System integrators need a six-axis palletizing robot arm on a pedestal, with its vacuum gripper, to stack cartons at the end of packing lines. Stacking by hand injures people, and gantries block the aisles. They order from our catalogue and install it themselves. Pallets and conveyors stand all round the column, and some cartons arrive on sloping chutes, so they must be picked up tilted. Carton sizes vary: one carton may cover only part of the gripper.

The halls are dusty and are hosed down. The control cabinet with its servo drives is supplied separately. The arm works two shifts a day, often at full payload. It must hold its load when power fails, and a control fault must not let it tear its cables by turning too far.

It is a middle-priced machine, and cost matters after reliability. We are a machine builder with our own machining and welding shop and buy our castings. No machine here takes a piece longer than about 1.5 m flat, or a tall weldment, and we cannot grind gear teeth.

| Target or limit | Value |
|---|---|
| Yearly volume | 400 |
| Payload, tool included | 240 kg |
| Reach | 3,195 mm |
| Stacking area | 1.3 to 2.5 m from the column's axis, gripping face 250 to 2,000 mm above the floor |
| Turn about the column | no dead sector |
| Speed | 90°/s for the three main axes, 150°/s for the wrist |
| Repeatability | ±0.5 mm |
| Mass, complete | at most 2,400 kg |
| Floor space | 1,500 mm square |
| Gripper in plan | at most 680 × 400 mm |
| Protection | IP65 |
| Supply | 400 V three-phase, air at 6 bar |
| Tool flange | ISO 9409-1-125-6-M10 |
| Foot, also for customers' stands | eight M24 on a 700 mm circle, two 20 mm pins; spacing round the circle is free |

The designer's answer:

## What 240 kg at full reach asks

The shoulder stands 200 mm out from the column's axis. The link arm measures 1,450 mm between its axes, and the forearm 1,530 mm with a 250 mm offset at the elbow. Stretched out, that makes 200 + 1,450 + √(1,530² + 250²) = 3,200 mm to the wrist.

The payload alone puts 240 × 9.81 × 3.0 = 7.1 kNm on the shoulder. With the arm's own weight I estimate 15.1 kNm there and 6.1 kNm at the elbow. A full load under one end of the gripper, 150 mm off centre, puts 0.35 kNm on the wrist. A centred one tilted by 30°, its centre 0.6 m from the wrist's axis, puts 240 × 9.81 × 0.6 × 0.5 = 0.71 kNm there. Both at once put up to 0.71 + 0.35 × 0.87 = 1.0 kNm on the wrist, more than the lasting ratings of axis 5 and motor 4 below but under their peaks, or 0.35 × 0.5 = 0.18 kNm on the flange's own axis.

A 1,500 mm pedestal brings the shoulder to 2,175 mm. A level link arm then runs at the top of a 2,000 mm stack instead of through it. At the lowest gripping height the arm still reaches 2.81 m from the column's axis.

## Main choices

| Question | Taken | Rejected, and why |
|---|---|---|
| Keeping cartons level | serial arm, levelled by the controller | parallelogram rods: they hold the flange level, but chute cartons are tilted |
| Carrying the arm's weight | larger motors on shoulder and elbow | counterbalance: more mass on the column, and it fills the space where the harness passes the shoulder |
| Wrist motors | behind the elbow | at the wrist: three motors of about 10 kg would add 30 × 9.81 × 1.55 = 0.46 kNm to the elbow |
| End stop of the column | a stop that trails along a track | fixed stop: its own width and the finger's leave a dead sector |
| Cables through the column | hollow reducer, motor beside it | central motor: the harness would have to wind round the outside |

## Motors and reducers against the load

All six reducers are bought cycloidal units whose own bearings carry the joint; on axis 5 a ball bearing in the other cheek of the fork helps. The motor column is lasting torque at standstill × ratio × 0.85.

| Axis | Static need, kNm | Reducer mean / peak, kNm | Motor, kNm | Speed, °/s |
|---|---|---|---|---|
| 1 column | inertia only | 3.1 / 7.8 | 6.7 | 105 |
| 2 shoulder | 15.1 | 9.0 / 22.5 | 14.9 | 101 |
| 3 elbow | 6.1 | 4.9 / 12.3 | 9.8 | 107 |
| 4 forearm roll | 0.71 | 1.25 / 3.1 | 0.85 | 170 |
| 5 wrist pitch | 0.71 | 0.78 / 1.96 | 0.88 | 173 |
| 6 flange | 0.18 | 0.41 / 1.03 | 0.55 | 242 |

Shoulder and elbow exceed their reducers' mean rating at full reach but stay under the peak. Without a counterbalance this costs life, so the mean load of both over a stacking cycle has to be worked out, and a reducer that exceeds its rating replaced by a larger one. The shoulder's brake needs 15,100 / 292 = 52 Nm and has 75.

Axes 1 to 3 share one motor frame. On axes 2 and 3 the stack is 105 mm longer, for 60 Nm instead of 40. The wrist motors share a smaller frame with 8 Nm.

## Turning all round without tearing the harness

Motor 1 drives a 20:110 spur pair ahead of the hollow reducer. We cannot grind teeth, so the pair keeps 0.3 mm of backlash. Behind the 35.6:1 reducer that is 0.3 / 165 / 35.6 × 3,200 = 0.16 mm at full reach. After the reducer it would be 36 times as much.

The controller allows ±185°. If it fails, a finger on the column has pushed the trailing stop 37° along its track by ±188°. There a single-use damper crushes at 120 kN over 85 mm and absorbs 10.2 kJ. I estimate that at most 9.8 kJ arrives, provided that the drive has been cut by then. That leaves only 4%, so the energy has still to be checked with the weighed parts. A limit switch independent of the controller must cut the drive, worked by the trailing stop, since the column itself stands alike at 186° and −174°. Only 3° lie between the controller's limit and the damper, 3 / 105 = 29 ms at full speed, so the switch's place and the time that the drive takes to cut out have to be worked out together.

The harness has fifteen cables, counting air and earth. It rises through a 106 mm bore and has 1.6 m between clamps, so it twists by up to 116° per metre, and by 132° if a damper is fully crushed. Further loops pass over shoulder and elbow. Air and signals reach the gripper through a swivel, so the hose doesn't limit the flange's ±350°.

## Three drives inside one forearm

A hollow shaft turns axis 4. Inside it a 34 mm tube drives axis 5, and inside that a 15 mm rod drives axis 6. Mitre gears and a belt in each cheek of the fork take the last two round the wrist.

The tube runs at 173 / 6 × 129 = 3,720 rpm. Carried only at its ends, 1,123 mm apart, tube and rod would whirl at about 3,300 rpm. A third bearing just beyond the roll joint cuts the longest span to about 710 mm and lifts the whirling speed well clear.

## Holding part of a layer

Two vacuum modules have 40 cells of 50 mm, 0.079 m² in all. The gripper itself weighs about 35 kg. With every cell covered, the remaining 205 kg of cartons need 2,010 / 0.079 = 25 kPa of vacuum before any safety factor. On one module alone they would need 51 kPa, and the usual factor of two takes that past atmospheric pressure, so the controller limits a carton's weight by the cells it covers and by its tilt. At 30°, with a friction of 0.5 to keep it from sliding, a full load needs 2,010 × (0.87 + 0.5 / 0.5) / 0.079 = 48 kPa even on both modules, again before the factor. The limit therefore counts on half of 55 kPa: 27,500 × 0.079 / 40 / 9.81 = 5.5 kg for each covered cell, or 5.5 / 1.87 = 2.9 kg at 30°. No lift starts before the vacuum switch of each module in use shows 55 kPa. A ball under each port shuts the cells that no carton covers. A small bleed past each ball still empties a covered cell whose ball has shut.

## Materials and processes at 400 a year

This volume pays for sand-casting patterns and extrusion dies, but not for die-casting tools.

| Pieces | Material | Process, and what it asks |
|---|---|---|
| Pedestal | S235 | 8 mm shells rolled in halves and welded; its adapter plate is ground first, since the finished pedestal fits no machine |
| Base, column, link arm | ductile iron | sand cast; 1.2° draft, mostly 3 mm of machining stock |
| Elbow housing, forearm, wrist housing, wrist covers | A356 | sand cast, all but the covers round cores; aluminium, as their weight acts far out |
| Motor housings, motor bell, connector box, vacuum housings | 6063-T6 | extruded, sawn, machined |
| Shafts, bearing sleeves | mostly C45, 42CrMo4 | turned, seats ground |
| Spur gears | 16MnCr5 | hobbed, case-hardened |
| Stop finger, trailing stop | S355 | flame cut |
| Gripper plates | 6061-T6 | laser cut |
| Valve inserts | acetal | milled |

The link arm is 1,842 mm long and fits no machine flat. Its faces are roughed aslant and then ground, and its holes are bored in a jig. Its slimmest section is about 240 × 140 mm with 15 mm walls. Even the whole shoulder moment there gives only about 15.1 kNm / 0.6 × 10⁶ mm³ = 25 MPa, so stiffness decides, and iron is the right metal.

In the foot, the front and rear screws lie 25° to each side of the middle, so that a socket passes the connector box.

## Building and servicing

1. Weld the pedestal and build the motors on the bench.
2. Lay the stop in the base and join column, reducer and base. Bolt this turntable down and fit motor 1.
3. Fit the cable guide, the shoulder drive and the link arm.
4. Assemble the wrist drives in the forearm, join it to the elbow housing, add the motors and hang the arm on the link arm.
5. Fit the gripper, the connector box and the harness, fill the oil and zero the axes.

The buyer anchors the pedestal with sixteen M24 bolts and lifts the arm by forks bolted to pads on the column; the pose in which it balances there has yet to be found for the manual.

Covers open both wrist belts. With the hood off and the air lines and leads unplugged, four screws beside the wrist release the vacuum unit. Gauge cartridges find zero on every axis except the fourth, which has a pair of notches.

## Check against the brief

| Target | Verdict |
|---|---|
| 240 kg payload | held at full reach by the brakes; raising it there exceeds motor 2's lasting torque, slightly at a crawl and by three quarters at 3,000 rpm |
| Two shifts at full payload | missed over much of the stacking area: with the link arm near level, the load is above reducer 2's mean rating, so its life is shorter; axis 2 needs a larger reducer, rated for the mean load of a stacking cycle, which has to be worked out |
| Reach | met, 3,200 mm |
| Stacking area | met, 2.81 m at the lowest height; at the inner edge axis 3 bends to at most 146° of its 165° |
| No dead sector | met, 370° |
| Speed | met by the gearing, 101°/s and 170°/s at the slowest axes; with the full load at full reach motor 2's torque is open, and the speed to be tested |
| Repeatability | to be tested |
| Mass | not shown: an estimated 2,000 to 2,300 kg, before the open points add their parts; to be summed piece by piece |
| Floor space | met, 1,300 mm diameter |
| Gripper in plan | met, 606 × 348 mm over screw heads |
| Partly covered or tilted gripper | missed for a full load on one module, and for one tilted by 30°, as 2 × 48 = 96 kPa is more than an ejector draws; lighter loads, up to 20 × 5.5 = 110 kg on one module and 40 × 2.9 = 116 kg at 30°, to be tested on cartons; the buyer must name the heaviest carton for each case, and above these loads the modules need more cell area |
| IP65 | to be tested |
| Supply, tool flange, foot | met: 400 V and 6 bar; six M10 on 125 mm; eight M24 and two 20 mm pins on 700 mm |
| Price | not costed; reducers, motors and castings have still to be priced |

Weak spots, of which I accept only the column reducer's:

- **Roll joint.** Its reducer bears about 4.4 kNm of tilt. The payload alone puts 240 × 9.81 × 0.964 = 2.3 kNm on it. Counting the arm's weight, I estimate 3.1 with the flange down and, with the load's centre 0.6 m beyond the wrist's axis, about 4.5 with the wrist stretched out level. The controller limits acceleration and keeps a full load out of that last pose: with more than 120 kg, gripper included, the flange stays within 30° of straight down, where the joint bears at most 3.1 + 1.0 = 4.1 kNm, even with the load off centre. That leaves only 0.3 kNm for acceleration, so this moment must be worked out afresh from real weights before a full load may be tilted. Stretched out level, 120 kg puts 0.8 + 120 × 9.81 × 1.564 / 1,000 = 2.6 kNm on it, and 120 × 9.81 × 0.6 / 1,000 = 0.71 kNm on the wrist, which axis 5 can hold lastingly.
- **Column reducer.** It bears 20.6 kNm of tilt against an estimated 16.1 at rest, so shoulder acceleration is limited at full reach.
- **Motor 2.** At 101°/s it turns at 4,920 rpm, and its back-EMF reaches 369 V on a 400 V supply. Raising the full load at full reach takes 15,100 / 292 / 0.85 = 61 Nm, but its 11 kW at 3,000 rpm are only 35 Nm. Its heating over a stacking cycle and the torque it has left at 90°/s have to be worked out; if either falls short, axis 2 needs a larger motor.
- **Axes 2 to 6.** They have no buffers and rely on the controller's limits. A control fault can still tear the hose or harness on axes 2 to 5, so that need is missed. At the column it is met only once its limit switch is in and its damper's energy is checked. Axes 2 to 5 need such switches too, and buffered end stops sized by the energy that arrives. Axes 4 and 5 must give up some of their range for them, as ±180° leaves a stop no width and at ±110° the gear case reaches the neck.
- **Power failure.** The brakes hold the arm, but the gripper stores no vacuum. The ejectors' suction valves are therefore open without current and draw on as long as the hall has air; after the last shift the air is shut off by hand. The compressor may stop too, so the need to hold the load is still missed. It takes an air tank behind a check valve, whose size has to be worked out from the ejectors' use of air and the time needed to set the cartons down. Whether the cartons stay on is then to be tested.

## Open points

None of these changes is in the model that follows yet.

- **Hold up its release:** air tank, limit switches and end stops, reducer 2, and, if their sums or the buyer's answer ask for it, reducer 3, motor 2 and the gripper's cell area. Their mass must fit the 100 kg left below the limit.

design.py (build123d, millimetres) builds the pieces and their assembly, and ends with product, the parts list, where each made piece names the folder of its shop programs. Its other words: bodies: what moves as one, the first standing still; joins: how the copies of a body hold; joints: a tree, each at 0 in the pose drawn; stops: copies that meet at the end of a range; couples: gears, screws, belts and cables; followers: pushed along until they touch; cables: drawn only; order: each copy with the way it comes from, and how far; show: about six seconds of the product at work; stands: false if it is held, hung or bolted down; mounted: what a wall, door or bench holds; yearly: how many are made in a year; spec: the ratings, loads, sizes and flows of such a product; drives: what moves each axis; tools: tool points with their payload; tolerances: datums, sizes and fits that matter, by piece. Part 1 of 7:

FILE: design.py
"""Six-axis arm with an in-line wrist, 240 kg at 3,195 mm, on its pedestal and with its vacuum gripper."""

import functools
import math
from bisect import bisect
from collections import namedtuple
from itertools import accumulate

from build123d import *


# ---------------------------------------------------------------- Axes
SHOULDER_OUT, SHOULDER_UP = 200, 675  # axis 2 from axis 1, and above the foot
LINK_L = 1450  # axis 2 to axis 3
FOREARM_L, ELBOW_OFFSET = 1530, 250  # axis 3 to axis 5, along the forearm and across it
WRIST_L = 250  # axis 5 to the face of the tool flange
LINK_Y = 185  # the link arm's near face from the arm's middle plane
POSE_2, POSE_3 = -36, 140.5  # as the controller counts: -90 is upright, 0 is stretched
POSE_5 = 90 - POSE_2 - POSE_3  # flange down
RANGE_1, RANGE_2, RANGE_3, RANGE_4, RANGE_5, RANGE_6 = (-185, 185), (-175, 60), (-120, 165), (-180, 180), (-110, 110), (-350, 350)
# Axis 5 ends where the square gear case comes up to the neck.
OVERTRAVEL = 3  # from the controller's limits to the dampers of axis 1
MASTER_2, MASTER_3 = -90, 90  # where the zeroing gauge finds its notch; on the other axes it does at 0

# ---------------------------------------------------------------- Allowances and fits
STOCK, DRAFT = 3, 1.2
PILOT, SLIP, FLOAT = 0.1, 0.03, 0.02  # play of a spigot, of a keyed hub and of a floating bearing
TIGHT, GRIP, SQUEEZE = 0.04, 0.01, 0.15  # interference of a press fit and of a ball bearing's ring (k5, N7); share by which a seal is pressed

# ---------------------------------------------------------------- Pedestal
PEDESTAL_D, SHELL_T = 990, 8
FLOOR_RING_D, FLOOR_RING_BORE, FLOOR_RING_T = 1300, 860, 30
FLOOR_PCD, FLOOR_BOLTS = 1190, 16  # for M24 anchors
GUSSETS, GUSSET_W, GUSSET_H, GUSSET_T, GUSSET_NOSE = 8, 140, 280, 15, 25
LOWER_SHELL_H, UPPER_SHELL_H = 955, 395
SEAM_RING_D, SEAM_RING_BORE, SEAM_RING_T = 1000, 880, 10
TOP_PLATE_D, TOP_PLATE_BORE, TOP_PLATE_T = 1040, 560, 60
ADAPTER_D, ADAPTER_BORE, ADAPTER_PLATE, ADAPTER_GROUND = 840, 500, 50, 0.4
ADAPTER_T = ADAPTER_PLATE - ADAPTER_GROUND
SEAM_Z = FLOOR_RING_T + LOWER_SHELL_H
TOP_PLATE_Z = SEAM_Z + SEAM_RING_T + UPPER_SHELL_H
FOOT_Z = TOP_PLATE_Z + TOP_PLATE_T + ADAPTER_T

# ---------------------------------------------------------------- Standard parts
PITCH = {3: 0.5, 4: 0.7, 5: 0.8, 6: 1, 8: 1.25, 10: 1.5, 12: 1.75, 16: 2, 20: 2.5, 24: 3}
CORE_DRILL = {3: 2.5, 4: 3.3, 5: 4.2, 6: 5, 8: 6.8, 10: 8.5, 12: 10.2, 16: 14, 20: 17.5, 24: 21}
CLEARANCE = {3: 3.4, 4: 4.5, 5: 5.5, 6: 6.6, 8: 9, 10: 11, 12: 13.5, 16: 17.5, 20: 22, 24: 25}
HEAD_D = {3: 5.5, 4: 7, 5: 8.5, 6: 10, 8: 13, 10: 16, 12: 18, 16: 24, 20: 30}  # ISO 4762
NUTS = {8: (13, 6.8)}  # ISO 4032: across flats, height
HEX_KEY = {3: 2.5, 4: 3, 5: 4, 6: 5, 8: 6, 10: 8, 12: 10, 16: 14, 20: 17}
Ring = namedtuple("Ring", "bore outside width")  # bearings, bushes and lip seals
Key = namedtuple("Key", "w h length depth")  # DIN 6885 A; depth of the seat in the shaft
B6007, B6008, B6202, B6302, HK1516, NA4906 = Ring(35, 62, 14), Ring(40, 68, 15), Ring(15, 35, 11), Ring(15, 42, 13), Ring(15, 21, 16), Ring(30, 47, 17)
B6002, B6009, B6010, B6204, B6205, B6206, B6208 = Ring(15, 32, 9), Ring(45, 75, 16), Ring(50, 80, 16), Ring(20, 47, 14), Ring(25, 52, 15), Ring(30, 62, 16), Ring(40, 80, 18)
TUBE_SEAL, STUB_SEAL, CENTRE_CAP = Ring(120, 140, 12), Ring(20, 28, 6), Ring(0, 62, 8)
END_WASHER, MOTOR_WASHER = Ring(6.6, 18, 4), Ring(6.6, 28, 4)
PLUG, FINE, SMALL_PLUG, SMALL_FINE = 16, 1.5, 10, 1  # oil plugs DIN 906 M16 x 1.5 and M10 x 1
EARTH_SCREW, EARTH_D, TOOTHED_WASHER, LUG_T, LUG_L, LUG_BARREL = 8, 7, Ring(8.4, 15, 0.8), 1.2, 30, 8  # 10 mm2 leads with ring lugs; each earth point is masked from the paint
GAUGE_THREAD, LONG_REACH, SHORT_REACH, NOTCH_D = 10, 42, 21, 8  # the gauge pushes a cartridge's pin 6 further, into a notch across the joint

# ---------------------------------------------------------------- Servomotors, insides
Motor = namedtuple("Motor", "side corner_d flange_t pcd screw spigot_d shaft_d shaft_l end_screw key flats stator_d air_d stack winding front rear seal brake_d brake_l tie tie_l tie_pcd cover_t cap_d cap_l torque brake plug_thread plug")
LARGE = Motor(180, 232, 20, 200, 12, 114.3, 35, 56, 12, Key(10, 8, 40, 5), 176, 156, 100, 104, 14, B6208, B6206, Ring(40, 62, 7), 130, 30, 6, 220, 173, 10, 96, 36, 40, 75, 25, 50)  # 180 frame
EXTENSION_L = 105  # the motors of axes 2 and 3 have a stack so much longer, in a further length of the housing
LONG = LARGE._replace(air_d=110, stack=LARGE.stack + EXTENSION_L, tie_l=LARGE.tie_l + EXTENSION_L, torque=60)
SMALL = Motor(130, 168, 16, 145, 8, 110, 22, 45, 6, Key(6, 6, 28, 3.5), 126, 108, 66, 80, 11, B6205, B6204, Ring(25, 42, 7), 86, 24, 5, 180, 123, 10, 76, 30, 8, 15, 20, 34)  # 130 frame
EFFICIENCY, OVERLOAD = 0.85, 2.5  # of the gearing; a motor's peak over its lasting torque
SPIGOT_H, SHAFT_SHOULDER, BEARING_Z, SHIELD_LIP, AIR_GAP = 4, 6, -6, 4, 0.8
WAVE_H, WAVE_T, WAVE_W, WAVES, END_FLOAT = 3, 0.5, 4, 3, 0.5  # the spring between the brake and the floating rear bearing, as fitted; the play before that bearing
COVER_FLOOR, COVER_PILOT, COVER_LIP = 1.5, 6, 5  # the rear cover's pilot is a lip round the brake; it centres the resolver to 0.1, of an air gap of 0.3
LEAD_W, LEAD_DEPTH = 10, 5.5  # the resolver's leads are bonded into this channel, under the brake's armature
TIE_PLAY = 1.5  # of the through bolts in their extruded holes
STATOR_SLOTS, ROTOR_POLES, BRAKE_SCREW = 12, 8, 4
RESOLVER = Ring(12, 52, 16)  # size 21
SIGNAL_THREAD, SIGNAL_SIZE = 16, 26

# ---------------------------------------------------------------- Cycloidal reducers
# Each has the ratings, mass and length of its size; flange, spigots and bolt circles are rounded, and are to be taken from the supplier's drawing
Reducer = namedtuple("Reducer", "body_d flange_d length spigot flange_t pcd count screw screw_l carrier_d out_pcd out_count out_screw out_l pilot_d centre_d kg ratio rated peak")
REDUCER_1 = Reducer(370, 440, 148, 30, 30, 408, 16, 16, 55, 310, 250, 12, 16, 55, 170, 138, 80, 35.6, 3136, 7840)  # hollow, size 320C, the largest that the base takes
REDUCER_2 = Reducer(380, 440, 195, 70, 35, 410, 16, 16, 60, 300, 236, 12, 20, 70, 100, 62, 157, 292.2, 9000, 22500)  # size 900N
REDUCER_3 = Reducer(280, 330, 130, 35, 30, 306, 16, 12, 55, 240, 186, 12, 16, 65, 100, 62, 57, 192.75, 4900, 12250)  # size 500N
REDUCER_4 = Reducer(192, 220, 86, 56, 27, 206, 16, 6, 35, 188, 152, 8, 10, 130, 100, 63, 22, 125, 1250, 3125)
REDUCER_5 = Reducer(160, 188, 74, 24, 16, 174, 12, 8, 35, 134, 104, 8, 10, 80, 48, 30, 9.3, 129, 784, 1960)  # size 80N, bolted through
REDUCER_6 = Reducer(134, 162, 66, 18, 16, 148, 12, 6, 30, 112, 98, 12, 8, 40, 50, 30, 6.3, 81, 412, 1029)  # size 42N
# Reducer 4 bears 4.4 kNm of tilt, and twice that in an emergency stop; the controller keeps the arm's accelerations within that.
# Reducer 1 bears 20.6 kNm of tilt and the loaded arm at full reach puts 16.1 on it; out there the controller holds axis 2 to 1.3 rad/s2.
PILOT_H, CARRIER_PROUD, MOTOR_GAP, INPUT_L, INPUT_WEB = 5, 8, 40, 70, 8  # MOTOR_GAP: from a motor's face to its reducer
JOINT_DOWEL, DOWEL_IN = 12, 15

# ---------------------------------------------------------------- Base
FOOT_D, FOOT_T, BASE_D, BASE_H, BASE_WALL = 800, 35, 540, 320, 20
FOOT_RELIEF_D, DECK_T = 632, 30
ANCHOR_PCD, ANCHOR_SEAT_D, ANCHOR_SEAT_Z, FOOT_PIN = 700, 54, 33, 20  # eight M24 in four pairs
ANCHOR_SPREAD = (25, 9)  # of the front and rear pairs, where a socket passes the connector box, and of those at the sides
JACK_PCD = 600  # M10 jacking holes
BASE_RIB_T, BASE_RIB_H = 20, 220
BOX_X, BOX_Z, BOX_W, BOX_H, BOX_L, BOX_WALL, BOX_R = 285, 187, 220, 250, 130, 5, 16
GASKET_T, PANEL_T = 2, 6
Casing = namedtuple("Casing", "w h length r screw channel screw_in inner_r")
MAIN_BOX, SOCKET_BOX, SOCKET_BOX_Y = Casing(BOX_W, BOX_H, BOX_L, BOX_R, 8, 11, 16, 3), Casing(168, 130, 45, 10, 5, CLEARANCE[5], 10, 5.5), -40  # the sockets stand on a step of the box
GASKET_GAP = GASKET_T * (1 - SQUEEZE)
WINDOW_D, WINDOW_Z, GROMMET_LIP, GROMMET_L, GROMMET_TIGHT = 76, 112, 82, 30, 1  # from the box to the room under the deck
HAND_CAP, HAND_CAP_TIGHT, HAND_ANGLE, HAND_Z = Ring(0, 90, 12), 0.3, 55, 95  # the hand hole at the harness's lower clamp
POWER_D, SIGNAL_D, AIR_D = {1: 14, 2: 16, 3: 14, 4: 11, 5: 11, 6: 11}, 7, 14  # the power cables by their axes
BUNDLE_R, ENTRY_R, BUNDLE_STEP = (20, 8.5), (24, 11), 360 / 7  # of the thick and the thin cables: in the harness, and in the grommet that seals and grips each one
DECK_HOLDER_AT, DRAIN_ANGLE, DRAIN_DROP, DRAIN_PLUG = (195, 38), 120, 16, 22  # the oil of axis 1 drains through the deck
CABLE_TUBE_BORE, TUBE_FLANGE_D, TUBE_FLANGE_T, TUBE_PCD = 106, 212, 10, 192
Socket = namedtuple("Socket", "at length height holes cut_out")
MOTOR_SOCKET = Socket((0, 24), 120, 78, (130, 35), (112, 35))  # bulkhead housing of size 24 B
DATA_SOCKET = Socket((-25, -27), 60, 62, (70, 32), (52, 35))  # size 6 B
EARTH_STUD, AIR_INLET, BOX_VENTS = (42, -20), (-70, 76), [(-70, 110), (70, 110)]  # on the socket plate; across the top of the box and along it
BASE_EARTHS = [(75, -5), (-75, -5)]  # inside the box: for the leads from the panel and to the column
BOARD_L, BOARD_W, BOARD_T, BOARD_UP, BOARD_HOLE_IN, STANDOFF_L = 190, 90, 2.4, 52, 5, 12

# ---------------------------------------------------------------- Trailing stop of axis 1, inside the base
# Beyond 151 degrees a finger on the column pushes the stop along its track, until a crash damper on the stop meets the track's end. Meanwhile the finger lies over the stop's shoulder, and holds its tail down.
# A damper stands the drive's peak, 37 kN, and crushes at 120 kN; its stroke stops the loaded arm and its motor from full speed. It is renewed after that. The horn has 40 MPa of shear then.
FINGER_R, FINGER_T, FINGER_ANGLE, FINGER_HALF, FINGER_SCREW, FINGER_SINK = (187, 227), 40, -157.5, 20, 80, (26, 20)
DOG_H, DOG_HALF, HORN_HALF, DOG_PLAY, DOG_GAP = 80, 19, 9, 1.5, 1  # the play in the track, and the gap under the finger; the screws of reducer 1 pass 2 over the horn, and keep the stop in
TRACK_R, TRACK_DEPTH, TRACK_WALL_H, TRACK_LUG = (190, 236), 10, 53, 13  # the height of its outer wall and its ends; the angle that each end takes up
DAMPER_D, DAMPER_L, DAMPER_NOSE, DAMPER_STROKE, DAMPER_Z, DAMPER_STUD = 36, 120, 26, 85, 37, 10

# ---------------------------------------------------------------- Column
COLUMN_Z = BASE_H + 5
AXIS_2 = (-SHOULDER_OUT, SHOULDER_UP - COLUMN_Z)
TABLE_D, SKIRT_T, TABLE_H, HUB_D, HUB_DROP, GEAR_ROOM_H = 600, 22, 92, 456, 20, 70
EAR_R, EAR_NEAR, EAR_BOWL_R, EAR_WEB, EAR_HEEL = 226, -104, 146, (-45, -15), -85
EAR_ROWS = [(20, 225, -268), (-15, 217, -262), (-45, 203, -252), (-75, 185, -238), (-96, 170, -226), (EAR_NEAR, 159, -216)]  # y, radius, and x of the toe: the ear slopes toward its motor
EAR_POCKETS = {(-62, 24): [(-120, 40), (-170, 40), (-222, 58, "R20"), (-280, 145, "R10"), (-200, 128), (-120, 135, "R20")],
               (-76, -40): [(-116, 100, "R10"), (-235, 100, "R10"), (-302, 205, "R8"), (-200, 174), (-116, 182, "R15")]}  # y: outline; the ear's foot is cored out from the gear room
EAR_FAR = LINK_Y - REDUCER_2.length + REDUCER_2.spigot
MOTOR_BOX, MOTOR_BOX_H, MOTOR_BOX_WALL = ((-14, -285), (205, -78)), 265, 20
APRON_X, NEAR_APRON, FAR_APRON = (-140, 170), (-300, 85), (273, 100)  # each apron: its face and height
APRON_GROOVE_Y, APRON_GROOVE_Z = (205, 232), 40  # keeps the far apron's wall thin, and drains at both ends
SKIRT_BOSS, SKIRT_BOSS_D, SKIRT_BOSS_H = (296, 202), 70, 56  # radius and angle
FORK_PADS, FORK_PAD_W, FORK_PAD_Y = (-115, 145), 50, -306
GUIDE_Y, GUIDE_Z, GUIDE_X, GUIDE_H, GUIDE_TOP_W = 140, 97, (213, 343), 335, 95  # the cable guide behind the column: its bend, its seat and its upright
GUIDE_RING, GUIDE_HOLE, GUIDE_RING_UP, GUIDE_CLAMP = Ring(80, 132, 30), 96, 92, (230, 258)  # heights from the bend
GUIDE_SCREWS, GUIDE_END = [(x, y) for x in (70, 140) for y in (178, 252)], (200, 435)  # its arm takes the harness under the link arm, to a clamp beyond it
Gear = namedtuple("Gear", "module teeth width")
PINION, CENTRE_GEAR = Gear(3, 20, 32), Gear(3, 110, 30)
BACKLASH, CENTRE_GEAR_Z, CENTRE_WEB, CENTRE_PCD, MOTOR_1_ANGLE = 0.15, 28, 16, 168, -64
MOTOR_1_R = PINION.module * (PINION.teeth + CENTRE_GEAR.teeth) / 2
QUILL_D, QUILL_PILOT, QUILL_FLANGE, QUILL_FLANGE_T, QUILL_SEAT, QUILL_PCD = 100, 122, 166, 12, 12.5, 142  # it carries a bearing beside the pinion's teeth

# ---------------------------------------------------------------- Link arm; z runs from its near face
LINK_MID, LINK_WALL, HUB_WALL, HUB_FLOOR = 87, 15, 22, 40
SHOULDER_HUB, ELBOW_HUB = (220, 172), (172, 158)  # radius, height
LINK_ROWS = [(60, -200, 200, 9, 165), (160, -178, 178, 9, 165), (260, -150, 150, 9, 164), (380, -130, 130, 9, 162), (600, -124, 124, 9, 158),
             (900, -119, 119, 9, 153), (1150, -119, 119, 9, 150), (1280, -131, 131, 9, 150), (1400, -154, 154, 9, 150)]
LINK_FULLNESS = 6
# No machine takes this length flat, so its faces are roughed aslant and then ground. The seats are bored in a jig, so their centres owe nothing to the casting
SEAT_STOCK, PAD_STOCK = 5, 4.5  # the faces have the allowance of ISO 8062-3, grade F, for this length
LINK_WINDOWS, LINK_WINDOW_D = (430, 1115), 95
LINK_PORTS, PORT_GROMMET = ((550, 159.4), (995, 152.2)), Ring(100, 110, 17)  # for the harness, in the far wall: x, and the wall's height; a rubber grommet lines each
LINK_BOSSES = ((335, -45, 50), (1265, 15, 30))  # x, y, diameter
LINK_LUGS, LINK_LUG_D, LINK_LUG_H = ((250, 158), (310, 142), (1440, 172)), 40, 60  # cast on its upper edge
GATE_PAD_X, GATE_PAD_D = 230, 56  # the casting is poured on this pad
GAUGE_ANGLE, HUB_RELIEF = 225, 4  # of the zeroing cartridges, in the hubs' floors round the screw seats

# ---------------------------------------------------------------- Elbow housing and forearm; x runs along axis 4 from axis 3
DRUM_R, DRUM_NEAR, DRUM_RIM, DRUM_WEB = 172, -60, 22, (18, 48)
DRUM_FAR = LINK_Y - REDUCER_3.length + REDUCER_3.spigot
HEAD_X, ROLL_X, HEAD_WALL, HOUSING_WALL = 130, 566, 25, 13  # the seat of the motor plate, and the joint line of axis 4
NOSE_X = ROLL_X - REDUCER_4.length + REDUCER_4.spigot
HOUSING_ROWS = [(HEAD_X - STOCK, -300, 215, -212, 112, 3.5), (160, -272, 212, -210, 112, 3.4), (192, -228, 200, -201, 111, 3.1), (224, -180, 162, -168, 109, 2.6), (258, -140, 127, -133, 107, 2.2),
                (305, -112, 109, -110, 105, 2), (370, -103, 103, -103, 103, 2), (450, -108, 108, -108, 108, 2), (NOSE_X + STOCK, -112, 112, -112, 112, 2)]
HORN_Y, HORN_T, HORN_Z = (150, 250), (58, 18), -105  # it carries the hose bracket
CLAMP_PAD_X, CLAMP_PAD_Z, CLAMP_PAD_Y = 400, 108, (-38, 32)  # of the hose and the harness, where the link arm never comes
FOREARM_ROWS = [(ROLL_X - STOCK, -110, 110, -110, 110, 2), (610, -107, 107, -107, 107, 2), (675, -100, 100, -100, 100, 2), (750, -89, 89, -89, 89, 2), (860, -72, 72, -72, 72, 2), (980, -65, 65, -65, 65, 2),
                (1080, -62, 62, -64, 64, 2), (1165, -59, 59, -70, 75, 2.3), (1245, -57, 57, -94, 116, 3.1), (1320, -56, 56, -122, 162, 4.2), (1385, -57, 57, -126, 167, 4.5),
                (1425, -70, 70, -126, 167, 4.5), (1460, -91, 91, -126, 167, 4.5), (1495, -107, 107, -126, 167, 4.5)]  # the wrist's covers are part of this skin
FOREARM_ROOM = [(588, -56, 56, -56, 56, 2), (880, -56, 56, -56, 56, 2), (1080, -51, 51, -53, 53, 2), (1165, -48, 48, -58, 62, 2.3), (1235, -45, 45, -70, 71, 3), (1285, -43, 43, -72, 72, 4)]
FLUTE_X, FLUTE_FLOOR, FLUTE_R, FLUTE_FLARE = (674, 1010), 66.5, 17, 12  # eight flutes lead to the screws of axis 4
LOBE_R, LOBE_HALF = (50, 89), 12  # the room between those screws
NOTCH_4 = 45  # axis 4 is zeroed by a notch on each side of its joint line
RETRACTOR_X, RETRACTOR_PAD, RETRACTOR_Y, RETRACTOR_D, RETRACTOR_SCREW, RETRACTOR_TAIL = (1030, 1230), 70, 116, 64, 30, 230
MOTOR_PLATE_T, BELL_L, BELL_SPIGOT, BELL_BORE = 20, 80, 124, 104  # motor 6 stands on a bell, in line; through its seat the belts are tensioned
MOTOR_CENTRES, MOTOR_ANGLES, REAR_TEETH, REAR_IDLER_X = {4: 137.5, 5: 140, 6: 0}, {4: -106, 5: 0, 6: 0}, {4: 50, 5: 40}, {4: 52, 5: 55}  # belts 16 AT5-525 and 16 AT5-480
BULKHEAD_X, BULKHEAD_T, REAR_STEP = 183, 24, 25  # the belt of axis 5 lies a step behind that of axis 4
BRACKET_W, BRACKET_SHEET, BRACKET_R, BRACKET_L, BRACKET_FOOT, BRACKET_BEND, BRACKET_CLAMPS, BRACKET_START = 60, 10, 16, 360, 40, 97, (70, 324), 215

# ---------------------------------------------------------------- Three shafts, one inside the other, on axis 4
# The tube of axis 5 is straightened and balanced after welding. A bearing in the forearm's pilot bore keeps it from whirling, and a bush halfway steadies the rod of axis 6.
DRIVE_TUBE_D, DRIVE_TUBE_BORE, JOURNAL_BORE, JOURNAL_SPIGOT, STEADY_L = 34, 30, 17, 18, 20
O_RING, O_GROOVE = Ring(26.5, 30.5, 2), Ring(26.8, 32, 2.65)  # it keeps the steady bush in its place in the drawn bore
ROLL_SHAFT_D, ROLL_SHAFT_BORE, ROLL_SHAFT_IN, ROLL_PULLEY_SEAT = 48, 37, 28, 60
PILOT_4_DEPTH, MID_SLEEVE_L, MID_SHOULDER_D, COLLAR_L, COLLAR_PLAY = 18, 20, 61, 20, 0.2  # the collar is bonded to the tube with retaining compound
DRIVE_SEAL, NOSE_PLUG, ROD_SPACER_D, CROSS_PIN, CROSS_PIN_Z = Ring(40, 52, 7), Ring(0, 32, 5), 20, 4, 32

# ---------------------------------------------------------------- Wrist; x runs from axis 5
MITRE, MITRE_MOUNT, HUB_L = Gear(2, 22, 9), 36, 20
BIG_MITRE, BIG_MOUNT = Gear(2, 32, 10), 59  # the pair of axis 5 lies round that of axis 6, on one apex
SLEEVE_D, SLEEVE_FLANGE_D, SLEEVE_FLANGE_T, SLEEVE_PCD, SLEEVE_SEAT = 48, 68, 6, 58, 57  # seat from the apex of its mitre gear
WIDE_D, WIDE_FLANGE_D, WIDE_FLATS, WIDE_PCD, NECK_D = 70, 96, 74, 84, 68  # of the sleeves whose bores let the large mitre gears in
SHORT_SPAN, LONG_SPAN, SHAFT_END, SMALL_KEY = 51, 68, 19.5, Key(5, 5, 14, 3)  # over both bearings
COUPLING_D, COUPLING_HUB, COUPLING_GAP, JAW_R, JAW_L, CLAMP_AT = 42, 25, 16, 12, 14, (-15.5, 5, 6.5)  # backlash-free jaw coupling of size 19, plugged together blind
# Belts 16 AT5-545 of the reinforced kind: their teeth bear 1,280 N at a start and 680 at top speed; the peak of axis 5 asks 560, and a brake 470. Each is set to 280 N a strand.
BELT_CENTRES, PULLEY_TEETH, BELT_PITCH, BELT_W, BELT_BACK, PULLEY_L, PULLEY_FLANGE = 172.5, 40, 5, 16, 1.5, 20, Ring(6.6, 68, 4)
IDLER_D, IDLER_THROW, IDLER_TOP, IDLER_SCREW, IDLER_X, BELT_UP = 26, 4, 27, 40, 66, 5.25  # the eccentric takes up 1 mm of the belt's length
BULB_R, FORK_NECK, FORK_HALF, FORK_GAP, FORK_ROOT, ROOT_RELIEF = 112, 57, 85, (-62, 40), -113, 4
GEAR_ROOM = ((-227, -133), 38, (-36, 62))  # along the neck, half its height, and across it
COVER_L, COVER_SKIN, COVER_PLUG, COVER_PLUG_Z, COVER_BOSS_D, COVER_NOTCH_W = 350, 5, 28, 22, 14, 10.4  # the covers' seats run out into the neck within this length
COVER_SCREW_R, COVER_SCREW_L, COVER_TAIL_SPOTS = {1: 102.5, -1: 97}, {1: 30, -1: 20}, [(-150, 45), (-150, -45), (-240, 34), (-240, -34)]  # far and near
BELT_STEP = BIG_MOUNT + LONG_SPAN - MITRE_MOUNT - SHORT_SPAN  # the belt of axis 5 lies so much further out, over the lid of its reducer
LID_RIM, LID_T, LID_SCREW, LID_PORT_R = 30, 12, 65, 58
CHEEK_WALL, GAUGE_5_R = 17, 78
WRIST_HUB_R, WRIST_NECK, WRIST_FAR, WRIST_PLATE = 76, 58, 32, (115, 133)
CASE_W, CASE_R, CASE_H, CASE_BOLT, CASE_LID = 205, 16, 75, 80, 13
CASE_PORT_Z, GAUGE_6_Z, FLANGE_SKIRT = 9, 65, 21  # the flange's skirt reaches into the case and carries the zero notch
FLANGE_D, FLANGE_PCD, FLANGE_PILOT, FLANGE_PILOT_DEPTH, FLANGE_DOWEL = 160, 125, 80, 8, 10  # ISO 9409-1-125-6-M10
FLANGE_T = WRIST_L - WRIST_PLATE[1] - CASE_LID - REDUCER_6.length

# ---------------------------------------------------------------- Gripper; z runs up from the flange's face
# Air and signals reach the gripper through a swivel under the hood, so the hose stays with the wrist housing, and axis 6 has its whole range
SWIVEL_H, SWIVEL_BORE, SWIVEL_RING_D, SWIVEL_RING_Z, SWIVEL_PORT_Z = 70, 60, 200, (-46, -2), -58  # both faces to ISO 9409-1-125-6-M10
INLET_X, INLET_BLOCK, INLET_TILT, STAY_X, STAY_W, STAY_T, STAY_Z = 130, (44, 56, 42), 45, -50, 30, 6, 58  # the block that takes the hose, and the stay to the gear case
CUP_D, CUP_BORE, CUP_H, CUP_FLOOR, CUP_PCD = 184, 146, 30, 15, 165
CUP_FOOT, CUP_FOOT_T, CUP_FOOT_BOLT = (268, 196), 15, (116, 60)  # the vacuum unit comes off whole, by four screws beside the wrist
CARRIER_L, CARRIER_W, CARRIER_T = 580, 340, 12
MODULE_W, MODULE_H, MODULE_L, MODULE_X, MODULE_WALLS = 296, 40, 324, 150, (12, 8, 6)  # walls: side, top, bottom
END_CAP_T, FOAM_T, FOAM_HOLE = 8, 25, 50
PORTS_X, PORTS_Y, PORT_PITCH, PORT_D, BALL_D, CAGE_D, CAGE_H, CHANNEL_W, CHANNEL_H = 4, 5, (68, 63), 5, 8, 10, 13, 16, 6
INLET_D, INLET_OFF = 4, 3  # off centre, so that a resting ball lets the blow-off by; 20 l/min lift it and shut an uncovered port
BLEED_D, BLEED_OFF = 0.8, 3.8  # 5 l/min pass a shut ball: a covered cell is still emptied, and its ball drops again
VALVE_GASKET_T, VALVE_SQUEEZE, VALVE_HOLE = 2, 0.3, 12  # closed-cell EPDM round each cage; twelve screws draw the insert down on it
HOOD_SHEET, HOOD_TOP, HOOD_SKIRT, HOOD_SLOPE, HOOD_END_T, HOOD_BEND = 2, -8, 45, 55, 8, 3
EJECTOR_X, EJECTOR_L, EJECTOR_W, EJECTOR_H = 184, 150, 60, 55
HOSE_D, CLAMP_UP, HARNESS_D, HOLDER_UP = 36, 36, 54, 70  # each with the height of its clamp
HOSE_HOLE_X, GROMMET, SIGNAL_BOX, CLINCH_HOLE = 225, Ring(38, 46, 10), (-190, -85), 5.4
HOSE_SOCKET_D, HOSE_THREAD, HOSE_PLUG_TOP = 39, 25, 56  # the hose ends in a plug, whose socket is screwed into the swivel


# ================================================================ Sketches and features
X, Y, Z = Vector(1, 0, 0), Vector(0, 1, 0), Vector(0, 0, 1)
LOW = (Align.CENTER, Align.CENTER, Align.MIN)
Hole = namedtuple("Hole", "at along d depth thread pitch thread_depth reamed sink", defaults=(0, 0, 0, False, 0))
Cut = namedtuple("Cut", "name plane area high fit mouth", defaults=(False, 0))  # milled from the plane upward; mouth: height of a lead-in chamfer
LEAD_IN = 1


def plane(origin, normal, x=None):
    normal = Vector(normal)
    return Plane(origin, x_dir=x or (Y if abs(normal.X) > 0.9 else X), z_dir=normal)


def polar(r, angle, centre=(0, 0)):
    return centre[0] + r * math.cos(math.radians(angle)), centre[1] + r * math.sin(math.radians(angle))


def circle_of(pcd, count, start=0):
    return [polar(pcd / 2, start + 360 * k / count) for k in range(count)]


def sector(radii, a, b):
    """A piece of a ring, between two angles."""
    arcs = [Edge.make_three_point_arc(*[polar(r, t) for t in (a, (a + b) / 2, b)]) for r in radii]
    face = Face(Wire([*arcs, *(Edge.make_line(*[polar(r, t) for r in radii]) for t in (a, b))]))
    return face if face.normal_at().Z > 0 else -face


def corners(x, y):
    return [(x, y), (-x, y), (-x, -y), (x, -y)]


def contour(points, on=Plane.XY):
    """A closed outline; a third entry breaks that corner, "C1" by a chamfer and "R8" by a radius."""
    with BuildSketch() as sketch:
        Polygon(*[p[:2] for p in points], align=None)
        for x, y, *edge in points:
            if edge:
                corner = sketch.vertices().sort_by_distance((x, y, 0))[0]
                (chamfer if edge[0][0] == "C" else fillet)(corner, float(edge[0][1:]))
    face = sketch.face()
    return on * (face if face.normal_at().Z > 0 else -face)


def half_section(points):
    """The (radius, height) outline of a round piece."""
    return contour(points, Plane.XZ)


def disc(d, bore=0, at=(0, 0)):
    with BuildSketch() as sketch:
        with Locations(at):
            Circle(d / 2)
            if bore:
                Circle(bore / 2, mode=Mode.SUBTRACT)
    return sketch.face()


def oblong(x, y, r=0):
    """A rectangle between two x and two y, with round corners."""
    return contour([(u, v, f"R{r}") if r else (u, v) for u, v in ((x[0], y[0]), (x[1], y[0]), (x[1], y[1]), (x[0], y[1]))])


def prism(area, on, length, taper=0):
    """A solid that stands on a plane, for a later add()."""
    with BuildPart() as part:
        extrude(on * area, length, taper=taper)
    return part.part


def parted(area, up, down, on=Plane.XY):
    """Drafted both ways from the parting plane."""
    with BuildPart() as part:
        extrude(on * area, up, taper=DRAFT)
        extrude(on * -area, down, taper=DRAFT)
    return part.part


def drilled(d, depth, on, spots, **more):
    """Holes that enter the plane from above."""
    return [Hole(on.from_local_coords(p), -on.z_dir, d, depth, **more) for p in spots]


def tapped(size, engaged, on, spots, through=False, pitch=0):
    """Threads for screws that go in so far; through: the wall is so thick."""
    lead = pitch or PITCH[size]
    core = size - pitch if pitch else CORE_DRILL[size]
    thread = engaged + 2 * lead
    return drilled(core, thread + (1 if through else 2) * lead, on, spots, thread=size, pitch=lead, thread_depth=thread)


def dowelled(d, depth, on, spots):
    return drilled(d, depth, on, spots, reamed=True)


def undersize(holes):
    """As they are drilled before grinding."""
    return [h._replace(d=h.d - 0.5) for h in holes]


def drill(holes):
    tools = []
    for h in holes:
        mouth = Plane(h.at, z_dir=h.along)
        steps = [(h.thread / 2, 0), (h.thread / 2, h.thread_depth), (h.d / 2, h.thread_depth)] if h.thread else [(h.sink / 2, 0), (h.d / 2, (h.sink - h.d) / 2)] if h.sink else [(h.d / 2, 0)]
        outline = Wire.make_polygon([(r, 0, z) for r, z in [(0, 0), *steps, (h.d / 2, h.depth), (0, h.depth)]])
        tools.append(mouth * Solid.revolve(Face(outline), 360, Axis.Z))
    add(tools, mode=Mode.SUBTRACT)


def drill_points(holes):
    add([Solid.make_cone(h.d / 2, 0, 0.3 * h.d, Plane(h.at + h.along * h.depth, z_dir=h.along)) for h in holes], mode=Mode.SUBTRACT)


def machine(cuts):
    for c in cuts:
        add(prism(c.area, c.plane, c.high), mode=Mode.SUBTRACT)
        if c.mouth:
            box = c.area.bounding_box()
            cone = Plane(c.plane.from_local_coords((box.center().X, box.center().Y, c.mouth - LEAD_IN)), z_dir=c.plane.z_dir)
            add(Solid.make_cone(box.size.X / 2, box.size.X / 2 + LEAD_IN + 0.2, LEAD_IN + 0.2, cone), mode=Mode.SUBTRACT)


def bore(name, d, depth, mouth, at=(0, 0), cored=True):
    """A fitting bore that enters the plane from above, with its lead-in."""
    return Cut(name, mouth.offset(-depth), disc(d, d - 44 if cored and d > 60 else 0, at), depth, True, depth)


def facing(name, on, area, high=STOCK + 1):
    return Cut(name, on, area, high)


def radial(r, angle, z):
    """The plane that touches a cylinder about Z."""
    return plane((*polar(r, angle), z), (*polar(1, angle), 0), Z)


def flipped(on, z=0):
    return Plane(on.origin + on.z_dir * z, x_dir=on.x_dir, z_dir=-on.z_dir)


def key_seat(key, shaft_d, middle):
    with BuildSketch() as slot:
        SlotOverall(key.length, key.w)
    return Cut("key seat", Plane((shaft_d / 2 - key.depth, 0, middle), x_dir=Z, z_dir=X), slot.face(), key.depth + 1)


def keyway_top(key, shaft_d):
    return shaft_d / 2 - key.depth + key.h + 0.3


def keyway(key, shaft_d, z0, z1):
    add(prism(oblong((0, keyway_top(key, shaft_d)), (-key.w / 2, key.w / 2)), Plane.XY.offset(z0), z1 - z0), mode=Mode.SUBTRACT)


def tip_r(gear):
    return gear.module * (gear.teeth + 2) / 2


def tooth_half(module, teeth, r):
    """Half the angle of a 20 degree involute tooth at a radius."""
    pitch_r, pressure = module * teeth / 2, math.radians(20)
    roll = math.acos(min(pitch_r * math.cos(pressure) / r, 1))
    return math.degrees((math.pi * module - 2 * BACKLASH) / (4 * pitch_r) + math.tan(pressure) - pressure - math.tan(roll) + roll)


def spur_outline(gear):
    """Involute teeth, the first one on +x."""
    m, z = gear.module, gear.teeth
    root, tip = m * (z / 2 - 1.25), tip_r(gear)
    radii = [root + 0.35 * m, (root + tip) / 2, tip]
    edges = []
    for k in range(z):
        a = 360 * k / z
        up, down = ([polar(r, a + s * tooth_half(m, z, r)) for r in radii] for s in (-1, 1))
        foot = tooth_half(m, z, radii[0]) + math.degrees(0.2 * m / root)
        start, end, following = polar(root, a - foot), polar(root, a + foot), polar(root, a + 360 / z - foot)
        edges += [Edge.make_line(start, up[0]), Edge.make_three_point_arc(*up), Edge.make_line(up[2], down[2]), Edge.make_three_point_arc(*down[::-1]), Edge.make_line(down[0], end), Edge.make_line(end, following)]
    return Face(Wire(edges))


def section(x, y0, y1, z0, z1, n, mid, slope):
    """The outline across X at x: y0 to y1 wide at height mid, z0 to z1 high; n is 2 for an ellipse and 6 for nearly square."""
    y, half, edges = (y0 + y1) / 2, (y1 - y0) / 2, []
    for high in (z1 - mid, z0 - mid):
        lean = min(slope * abs(high), 0.6 * half)
        turns = [k * math.pi / 400 for k in range(401)]
        rise = [abs(math.sin(t)) ** (2 / n) if 0 < k < 400 else 0 for k, t in enumerate(turns)]
        fine = [Vector(x, y + (half - lean * r) * math.copysign(abs(math.cos(t)) ** (2 / n), math.cos(t)), mid + high * r) for t, r in zip(turns, rise)]
        run = [0, *accumulate((b - a).length for a, b in zip(fine, fine[1:]))]
        spots = [(bisect(run, s := run[-1] * k / 12) - 1, s) for k in range(1, 12)]
        points = [fine[0], *(fine[i] + (fine[i + 1] - fine[i]) * ((s - run[i]) / (run[i + 1] - run[i])) for i, s in spots), fine[-1]]
        ways = [Vector(0, -lean, way * high).normalized() * (run[-1] / 12) for way in (1, -1)]
        edges.append(Edge.make_spline(points, ways, parameters=list(range(13)), scale=False))
    return Wire(edges)


def even(rows, count=36):
    """Rows at even steps, on curves that pass through the given ones and never overshoot them."""
    steps = [math.hypot(b[0] - a[0], max(abs(v - u) for u, v in zip(a[1:5], b[1:5]))) for a, b in zip(rows, rows[1:])]
    rates = [[(v - u) / h for u, v in zip(a, b)] for a, b, h in zip(rows, rows[1:], steps)]
    slopes = [rates[0], *([2 * p * q / (p + q) if p * q > 0 else 0 for p, q in zip(a, b)] for a, b in zip(rates, rates[1:])), rates[-1]]
    out = []
    for i in range(count):
        s, k = i * sum(steps) / (count - 1), 0
        while k < len(steps) - 1 and s > steps[k]:
            s, k = s - steps[k], k + 1
        t, h = s / steps[k], steps[k]
        out.append([(1 + 2 * t) * (1 - t) ** 2 * a + t * (1 - t) ** 2 * h * p + t * t * (3 - 2 * t) * b + t * t * (t - 1) * h * q for a, b, p, q in zip(rows[k], rows[k + 1], slopes[k], slopes[k + 1])])
    return out


def lofted(rows, mid, wall=0, end=(), count=36):
    """A smooth solid along X through rows (x, y0, y1, z0, z1, n), parted at z = mid; with a wall, the room inside it. end: rows that close it."""
    def slope(table, k, i):
        a, b = table[max(k - 1, 0)], table[min(k + 1, len(table) - 1)]
        return (b[i] - a[i]) / (b[0] - a[0])

    rows = even([(r[0], *(r[i] + wall * math.hypot(1, slope(rows, k, i)) * (1 if i % 2 else -1) for i in range(1, 5)), r[5]) for k, r in enumerate(rows)] + list(end), count)
    steep = [min(math.hypot(1, max(abs(slope(rows, k, 1)), abs(slope(rows, k, 2)))), 4) for k in range(len(rows))]
    return Solid.make_loft([section(*r, mid, math.tan(math.radians(1.5)) * s) for r, s in zip(rows, steep)])


def turned(profile):
    with BuildPart() as part:
        revolve(half_section(profile), Axis.Z)
    return part.part


# ---------------------------------------------------------------- Hole patterns of the units; each plane is the unit's own
def motor_spots(m):
    return circle_of(m.pcd, 4, 45)


def motor_screw_l(m):
    return 30 if m is SMALL else 40


def motor_holes(m, on, through=False):
    return tapped(m.screw, motor_screw_l(m) - m.flange_t, flipped(on), motor_spots(m), through)


def case_spots(r):
    return circle_of(r.pcd, r.count, 180 / r.count)


def case_holes(r, on):
    return tapped(r.screw, r.screw_l - r.flange_t, on.offset(r.spigot), case_spots(r))


def output_spots(r):
    if r is REDUCER_5:
        return [polar(r.out_pcd / 2, 40 * k) for k in range(1, 9)]  # none over the bore for axis 6
    return circle_of(r.out_pcd, r.out_count, 180 / r.out_count)


def output_dowel(r):
    return [(r.out_pcd / 2, 0)]


SLEEVE_SPOTS, WIDE_SPOTS = circle_of(SLEEVE_PCD, 4, 45), corners(*polar(WIDE_PCD / 2, 25))


def sleeve_holes(seat, spots=SLEEVE_SPOTS):
    return tapped(4, 10, seat, spots)


def plug_holes(on, spots, wall):
    return tapped(PLUG, wall, on, spots, True, FINE)


def oil_way(on, length, size=PLUG, pitch=FINE):
    """Drilled through to a gear room, and tapped at its mouth."""
    return drilled(size - pitch, length, on, [(0, 0)], thread=size, pitch=pitch, thread_depth=size - 2 + 2 * pitch)


def gauge_hole(on, wall):
    return drilled(CORE_DRILL[GAUGE_THREAD], wall + 3, on, [(0, 0)], thread=GAUGE_THREAD, pitch=PITCH[GAUGE_THREAD], thread_depth=11)


def zero_notch(on, at=(0, 0)):
    return drilled(3, 4, on, [at], sink=NOTCH_D)


def earth_holes(on, spots):
    return tapped(EARTH_SCREW, 10, on, spots)


def gauge_r(r):
    """On a reducer case's end face, just outside the carrier."""
    return r.carrier_d / 2 + min((r.body_d - r.carrier_d) / 4, 12.5)


# ================================================================ Base
DECK_Z = COLUMN_Z - HUB_DROP + REDUCER_1.spigot - REDUCER_1.length
CARRIER_1 = plane((0, 0, DECK_Z + REDUCER_1.length), -Z)
UNDER_DECK = plane((0, 0, DECK_Z - DECK_T), -Z)
BOX_FACE = plane((BOX_X, 0, BOX_Z), X)
ANCHORS = [polar(ANCHOR_PCD / 2, 90 * k + s * ANCHOR_SPREAD[k % 2]) for k in range(4) for s in (-1, 1)]
FOOT_PINS, JACK_SPOTS = circle_of(ANCHOR_PCD, 2, 45), circle_of(JACK_PCD, 4, 45)
FINGER_Z = COLUMN_Z - HUB_DROP - REDUCER_1.flange_t - FINGER_T
GAUGE_1, DRAIN = radial(BASE_D / 2 + 1.3, FINGER_ANGLE, FINGER_Z + FINGER_T - 10), radial(BASE_D / 2 + 3.4, DRAIN_ANGLE, DECK_Z - DRAIN_DROP)
DECK_HOLDER = plane((*polar(*DECK_HOLDER_AT), DECK_Z - DECK_T - STOCK), -Z, (*polar(1, DECK_HOLDER_AT[1] + 65), 0))
HAND_HOLE = radial(BASE_D / 2 + 7, HAND_ANGLE, HAND_Z)
TRACK, TRACK_MIDDLE, TRACK_PATH = Plane.XY.offset(DECK_Z - TRACK_DEPTH), FINGER_ANGLE + 180, sum(TRACK_R) / 2
DOG_TRAVEL = RANGE_1[1] + OVERTRAVEL - 180 + FINGER_HALF + HORN_HALF
DAMPER_LEAN = math.degrees(math.asin(DAMPER_L / 2 / TRACK_PATH))  # a damper lies on a chord of the track
TRACK_HALF = DOG_TRAVEL + DOG_HALF + 2 * DAMPER_LEAN
R_BASE, R_PILOT_1 = BASE_D / 2, REDUCER_1.pilot_d / 2 - STOCK
BASE_UNDERSIDE = [(R_PILOT_1, DECK_Z - DECK_T - STOCK), (R_BASE - 17, DECK_Z - DECK_T - STOCK, "R8"),
                  (R_BASE - 14, 3), (FOOT_RELIEF_D / 2, 3), (FOOT_RELIEF_D / 2 + 3, -STOCK)]
BASE_TOPSIDE = [(FOOT_D / 2, -STOCK), (FOOT_D / 2 - 1, FOOT_T, "R4"), (R_BASE + 6, FOOT_T, "R8"), (R_BASE, BASE_H, "R5"), (R_BASE - BASE_WALL, BASE_H, "R5"),
                (R_BASE - BASE_WALL - 4, DECK_Z + STOCK, "R12"), (R_PILOT_1, DECK_Z + STOCK)]


def chord_sector(radii, half, lean):
    """A piece of the track about +x; each end is square to the chord that leaves the track's middle there, lean further round."""
    with BuildSketch() as sketch:
        add(sector(radii, -half - 10, half + 10))
        for s in (1, -1):
            beyond = oblong((-60, 60), sorted((0, s * 60))).rotate(Axis.Z, s * (half + lean))
            add(beyond.moved(Pos(*polar(TRACK_PATH, s * half))), mode=Mode.SUBTRACT)
    return sketch.face()


def track_outline(less=0):
    with BuildSketch() as sketch:
        add(chord_sector((TRACK_R[0] - 4 * less, TRACK_R[1] - less), TRACK_HALF - math.degrees(less / TRACK_PATH), -DAMPER_LEAN))
        fillet(sketch.vertices(), 9.5)
    return sketch.face().rotate(Axis.Z, TRACK_MIDDLE)


def track_wall():
    """The track's outer wall and its two ends, as cast."""
    with BuildPart() as part:
        extrude(TRACK * sector((R_BASE - 8, TRACK_R[0] - 1), TRACK_MIDDLE - TRACK_HALF - TRACK_LUG, TRACK_MIDDLE + TRACK_HALF + TRACK_LUG), TRACK_WALL_H, taper=DRAFT)
        extrude(TRACK * track_outline(STOCK + 1), TRACK_WALL_H, taper=-DRAFT, mode=Mode.SUBTRACT)
    return part.part


@functools.cache
def base_casting():
    with BuildPart() as part:
        revolve(half_section(BASE_UNDERSIDE + BASE_TOPSIDE), Axis.Z)
        for angle in (90, 180, 270):
            with BuildPart(mode=Mode.PRIVATE) as rib:
                extrude(Plane.XY.offset(FOOT_T - 5) * oblong((R_BASE - 10, FOOT_D / 2 - 20), (-BASE_RIB_T / 2 - 3, BASE_RIB_T / 2 + 3)), BASE_RIB_H, taper=DRAFT)
                split(bisect_by=plane((R_BASE - 5, 0, FOOT_T + BASE_RIB_H - 10), (2, 0, 0.9)), keep=Keep.BOTTOM)
            add(rib.part.rotate(Axis.Z, angle))
        extrude(flipped(Plane.XY, DECK_Z - 20) * oblong((R_PILOT_1 + 70, R_BASE - 10), (-20, 20), 6).rotate(Axis.Z, -DRAIN_ANGLE), 14, taper=10)  # under the drain
        add(track_wall())
        with BuildPart(mode=Mode.PRIVATE) as pad:  # for the connector box
            extrude(Plane.XY.offset(FOOT_T - 5) * oblong((220, BOX_X + 15), (-BOX_W / 2 - 8, BOX_W / 2 + 8)), BOX_Z + BOX_H / 2 - FOOT_T + 8, taper=DRAFT)
            split(bisect_by=BOX_FACE.offset(STOCK), keep=Keep.BOTTOM)
            Cylinder(R_BASE - 8, BASE_H, align=LOW, mode=Mode.SUBTRACT)
        add(pad.part)
        extrude(plane((220, 0, WINDOW_Z), X) * disc(WINDOW_D - 2 * STOCK), BOX_X - 210, mode=Mode.SUBTRACT)
    return part.part


def base_cuts():
    deck = Plane.XY.offset(DECK_Z)
    return [facing("foot", plane((0, 0, 0), -Z), disc(FOOT_D + 10, FOOT_RELIEF_D - 8)),
            facing("screw seats under the deck", UNDER_DECK, disc(308, 150)),
            facing("seat of the connector box", BOX_FACE, oblong((-BOX_W / 2 - 14, BOX_W / 2 + 14), (-BOX_H / 2 - 5, BOX_H / 2 + 14), 10)),
            facing("reducer seat", deck, disc(330, 150)),
            bore("reducer pilot", REDUCER_1.pilot_d, DECK_T + 1, deck),
            Cut("track of the trailing stop", TRACK, track_outline(), TRACK_WALL_H + 1),
            *[facing("anchor seat", Plane.XY.offset(ANCHOR_SEAT_Z), disc(ANCHOR_SEAT_D, at=p), 3) for p in ANCHORS]]


def base_jack_holes():
    return tapped(10, FOOT_T, Plane.XY.offset(FOOT_T), JACK_SPOTS, True)


def base_openings():
    """For the harness's grommet and the hand hole's cap."""
    return drilled(WINDOW_D, 45, BOX_FACE, [(0, WINDOW_Z - BOX_Z)], sink=WINDOW_D + 2 * LEAD_IN) + drilled(HAND_CAP.outside, BASE_WALL + 12, HAND_HOLE, [(0, 0)])


def base_holes():
    r, deck = REDUCER_1, CARRIER_1.offset(REDUCER_1.length)
    return [*drilled(CLEARANCE[24], FOOT_T, Plane.XY.offset(ANCHOR_SEAT_Z), ANCHORS), *dowelled(FOOT_PIN, FOOT_T + 2, Plane.XY.offset(FOOT_T), FOOT_PINS),
            *drilled(CLEARANCE[r.out_screw], DECK_T + 2, UNDER_DECK, output_spots(r)), *dowelled(JOINT_DOWEL, DOWEL_IN + 2, flipped(deck), output_dowel(r)),
            *tapped(8, 15, UNDER_DECK, circle_of(TUBE_PCD, 4)), *tapped(8, 14, BOX_FACE, box_spots(MAIN_BOX)), *gauge_hole(GAUGE_1, BASE_WALL + 3),
            *earth_holes(BOX_FACE, BASE_EARTHS), *tapped(10, 10, DECK_HOLDER, [(0, 0)]), *oil_way(DRAIN, R_BASE + 8 - r.pilot_d / 2, DRAIN_PLUG)]


def make_base():
    with BuildPart() as part:
        add(base_casting())
        machine(base_cuts())
        drill(base_jack_holes() + base_openings() + base_holes())
    return part.part


# ================================================================ Column
CASE_1 = plane((0, 0, REDUCER_1.spigot - HUB_DROP), -Z)
CASE_2 = plane((AXIS_2[0], LINK_Y - REDUCER_2.length, AXIS_2[1]), Y)
MOTOR_1 = plane((*polar(MOTOR_1_R, MOTOR_1_ANGLE), MOTOR_BOX_H), -Z)
MOTOR_2 = plane(CASE_2.origin - Y * MOTOR_GAP, Y, -Z)
FAR_FACE, GUIDE_SEAT = plane((0, FAR_APRON[0], 0), Y), Plane.XY.offset(GUIDE_Z)
CLAMP_SPOTS = [polar(275, a) for a in (-18, 18, 130, 222)]
EAR_PORTS = [polar(132, a) for a in (90, -90)]

QUILL_SPOTS = circle_of(QUILL_PCD, 6)
FINGER_SPOTS = [p for p in case_spots(REDUCER_1) if math.dist(p, polar(REDUCER_1.pcd / 2, -FINGER_ANGLE)) < 50]  # seen from below
OIL_FILL_1 = plane((MOTOR_BOX[1][0] - 2, -180, 150), X)
TABLE_HOLDER = plane((130, 0, TABLE_H), Z)  # of the harness, where it leaves axis 1
COLUMN_EARTHS = [(100, -52), (85, 48)]  # of the leads from the base and to the link arm
R_GEAR_ROOM = REDUCER_1.body_d / 2 - STOCK


def across(y):
    return Plane((0, y, 0), x_dir=X, z_dir=-Y)


def ear_outline(y, r, toe_x):
    toe = (toe_x, SKIRT_T - 8)
    touch = polar(r, math.degrees(math.atan2(toe[1] - AXIS_2[1], toe[0] - AXIS_2[0]) - math.acos(r / math.dist(toe, AXIS_2))), AXIS_2)
    heel = (EAR_HEEL, AXIS_2[1] - math.sqrt(r ** 2 - (EAR_HEEL - AXIS_2[0]) ** 2))
    corners = [heel, (EAR_HEEL, toe[1]), toe, touch]
    return across(y) * Wire([*(Edge.make_line(a, b) for a, b in zip(corners, corners[1:])), Edge.make_three_point_arc(touch, polar(r, 90, AXIS_2), heel)])


def gear_room_1():
    """The room of the centre gear and, above it, of the motor's pinion."""
    (x0, y0), (x1, y1), wall = *MOTOR_BOX, MOTOR_BOX_WALL + 3
    with BuildPart() as part:
        revolve(half_section([(0, -HUB_DROP - STOCK), (R_GEAR_ROOM, -HUB_DROP - STOCK), (R_GEAR_ROOM, GEAR_ROOM_H, "R10"), (TUBE_SEAL.bore / 2 + 4, GEAR_ROOM_H), (TUBE_SEAL.bore / 2 + 4, TABLE_H + 1), (0, TABLE_H + 1)]), Axis.Z)
        extrude(Plane.XY.offset(CENTRE_GEAR_Z - 5) * oblong((x0 + wall, x1 - wall), (y0 + wall, y1 - wall), 25), MOTOR_BOX_H - CENTRE_GEAR_Z - 27)
        extrude(MOTOR_1.offset(-STOCK) * disc(QUILL_PILOT - 2 * STOCK), 50)
        for (near, far), outline in EAR_POCKETS.items():
            extrude(contour(outline, across(far)), far - near)
    return part.part


def table_pockets():
    with BuildPart() as part:
        extrude(oblong((APRON_X[0] + 24, MOTOR_BOX[0][0] - 4), (NEAR_APRON[0] + 28, -205), 8), NEAR_APRON[1] - 22)
        Cylinder(HUB_D / 2 + 5, TABLE_H, align=LOW, mode=Mode.SUBTRACT)
    return part.part
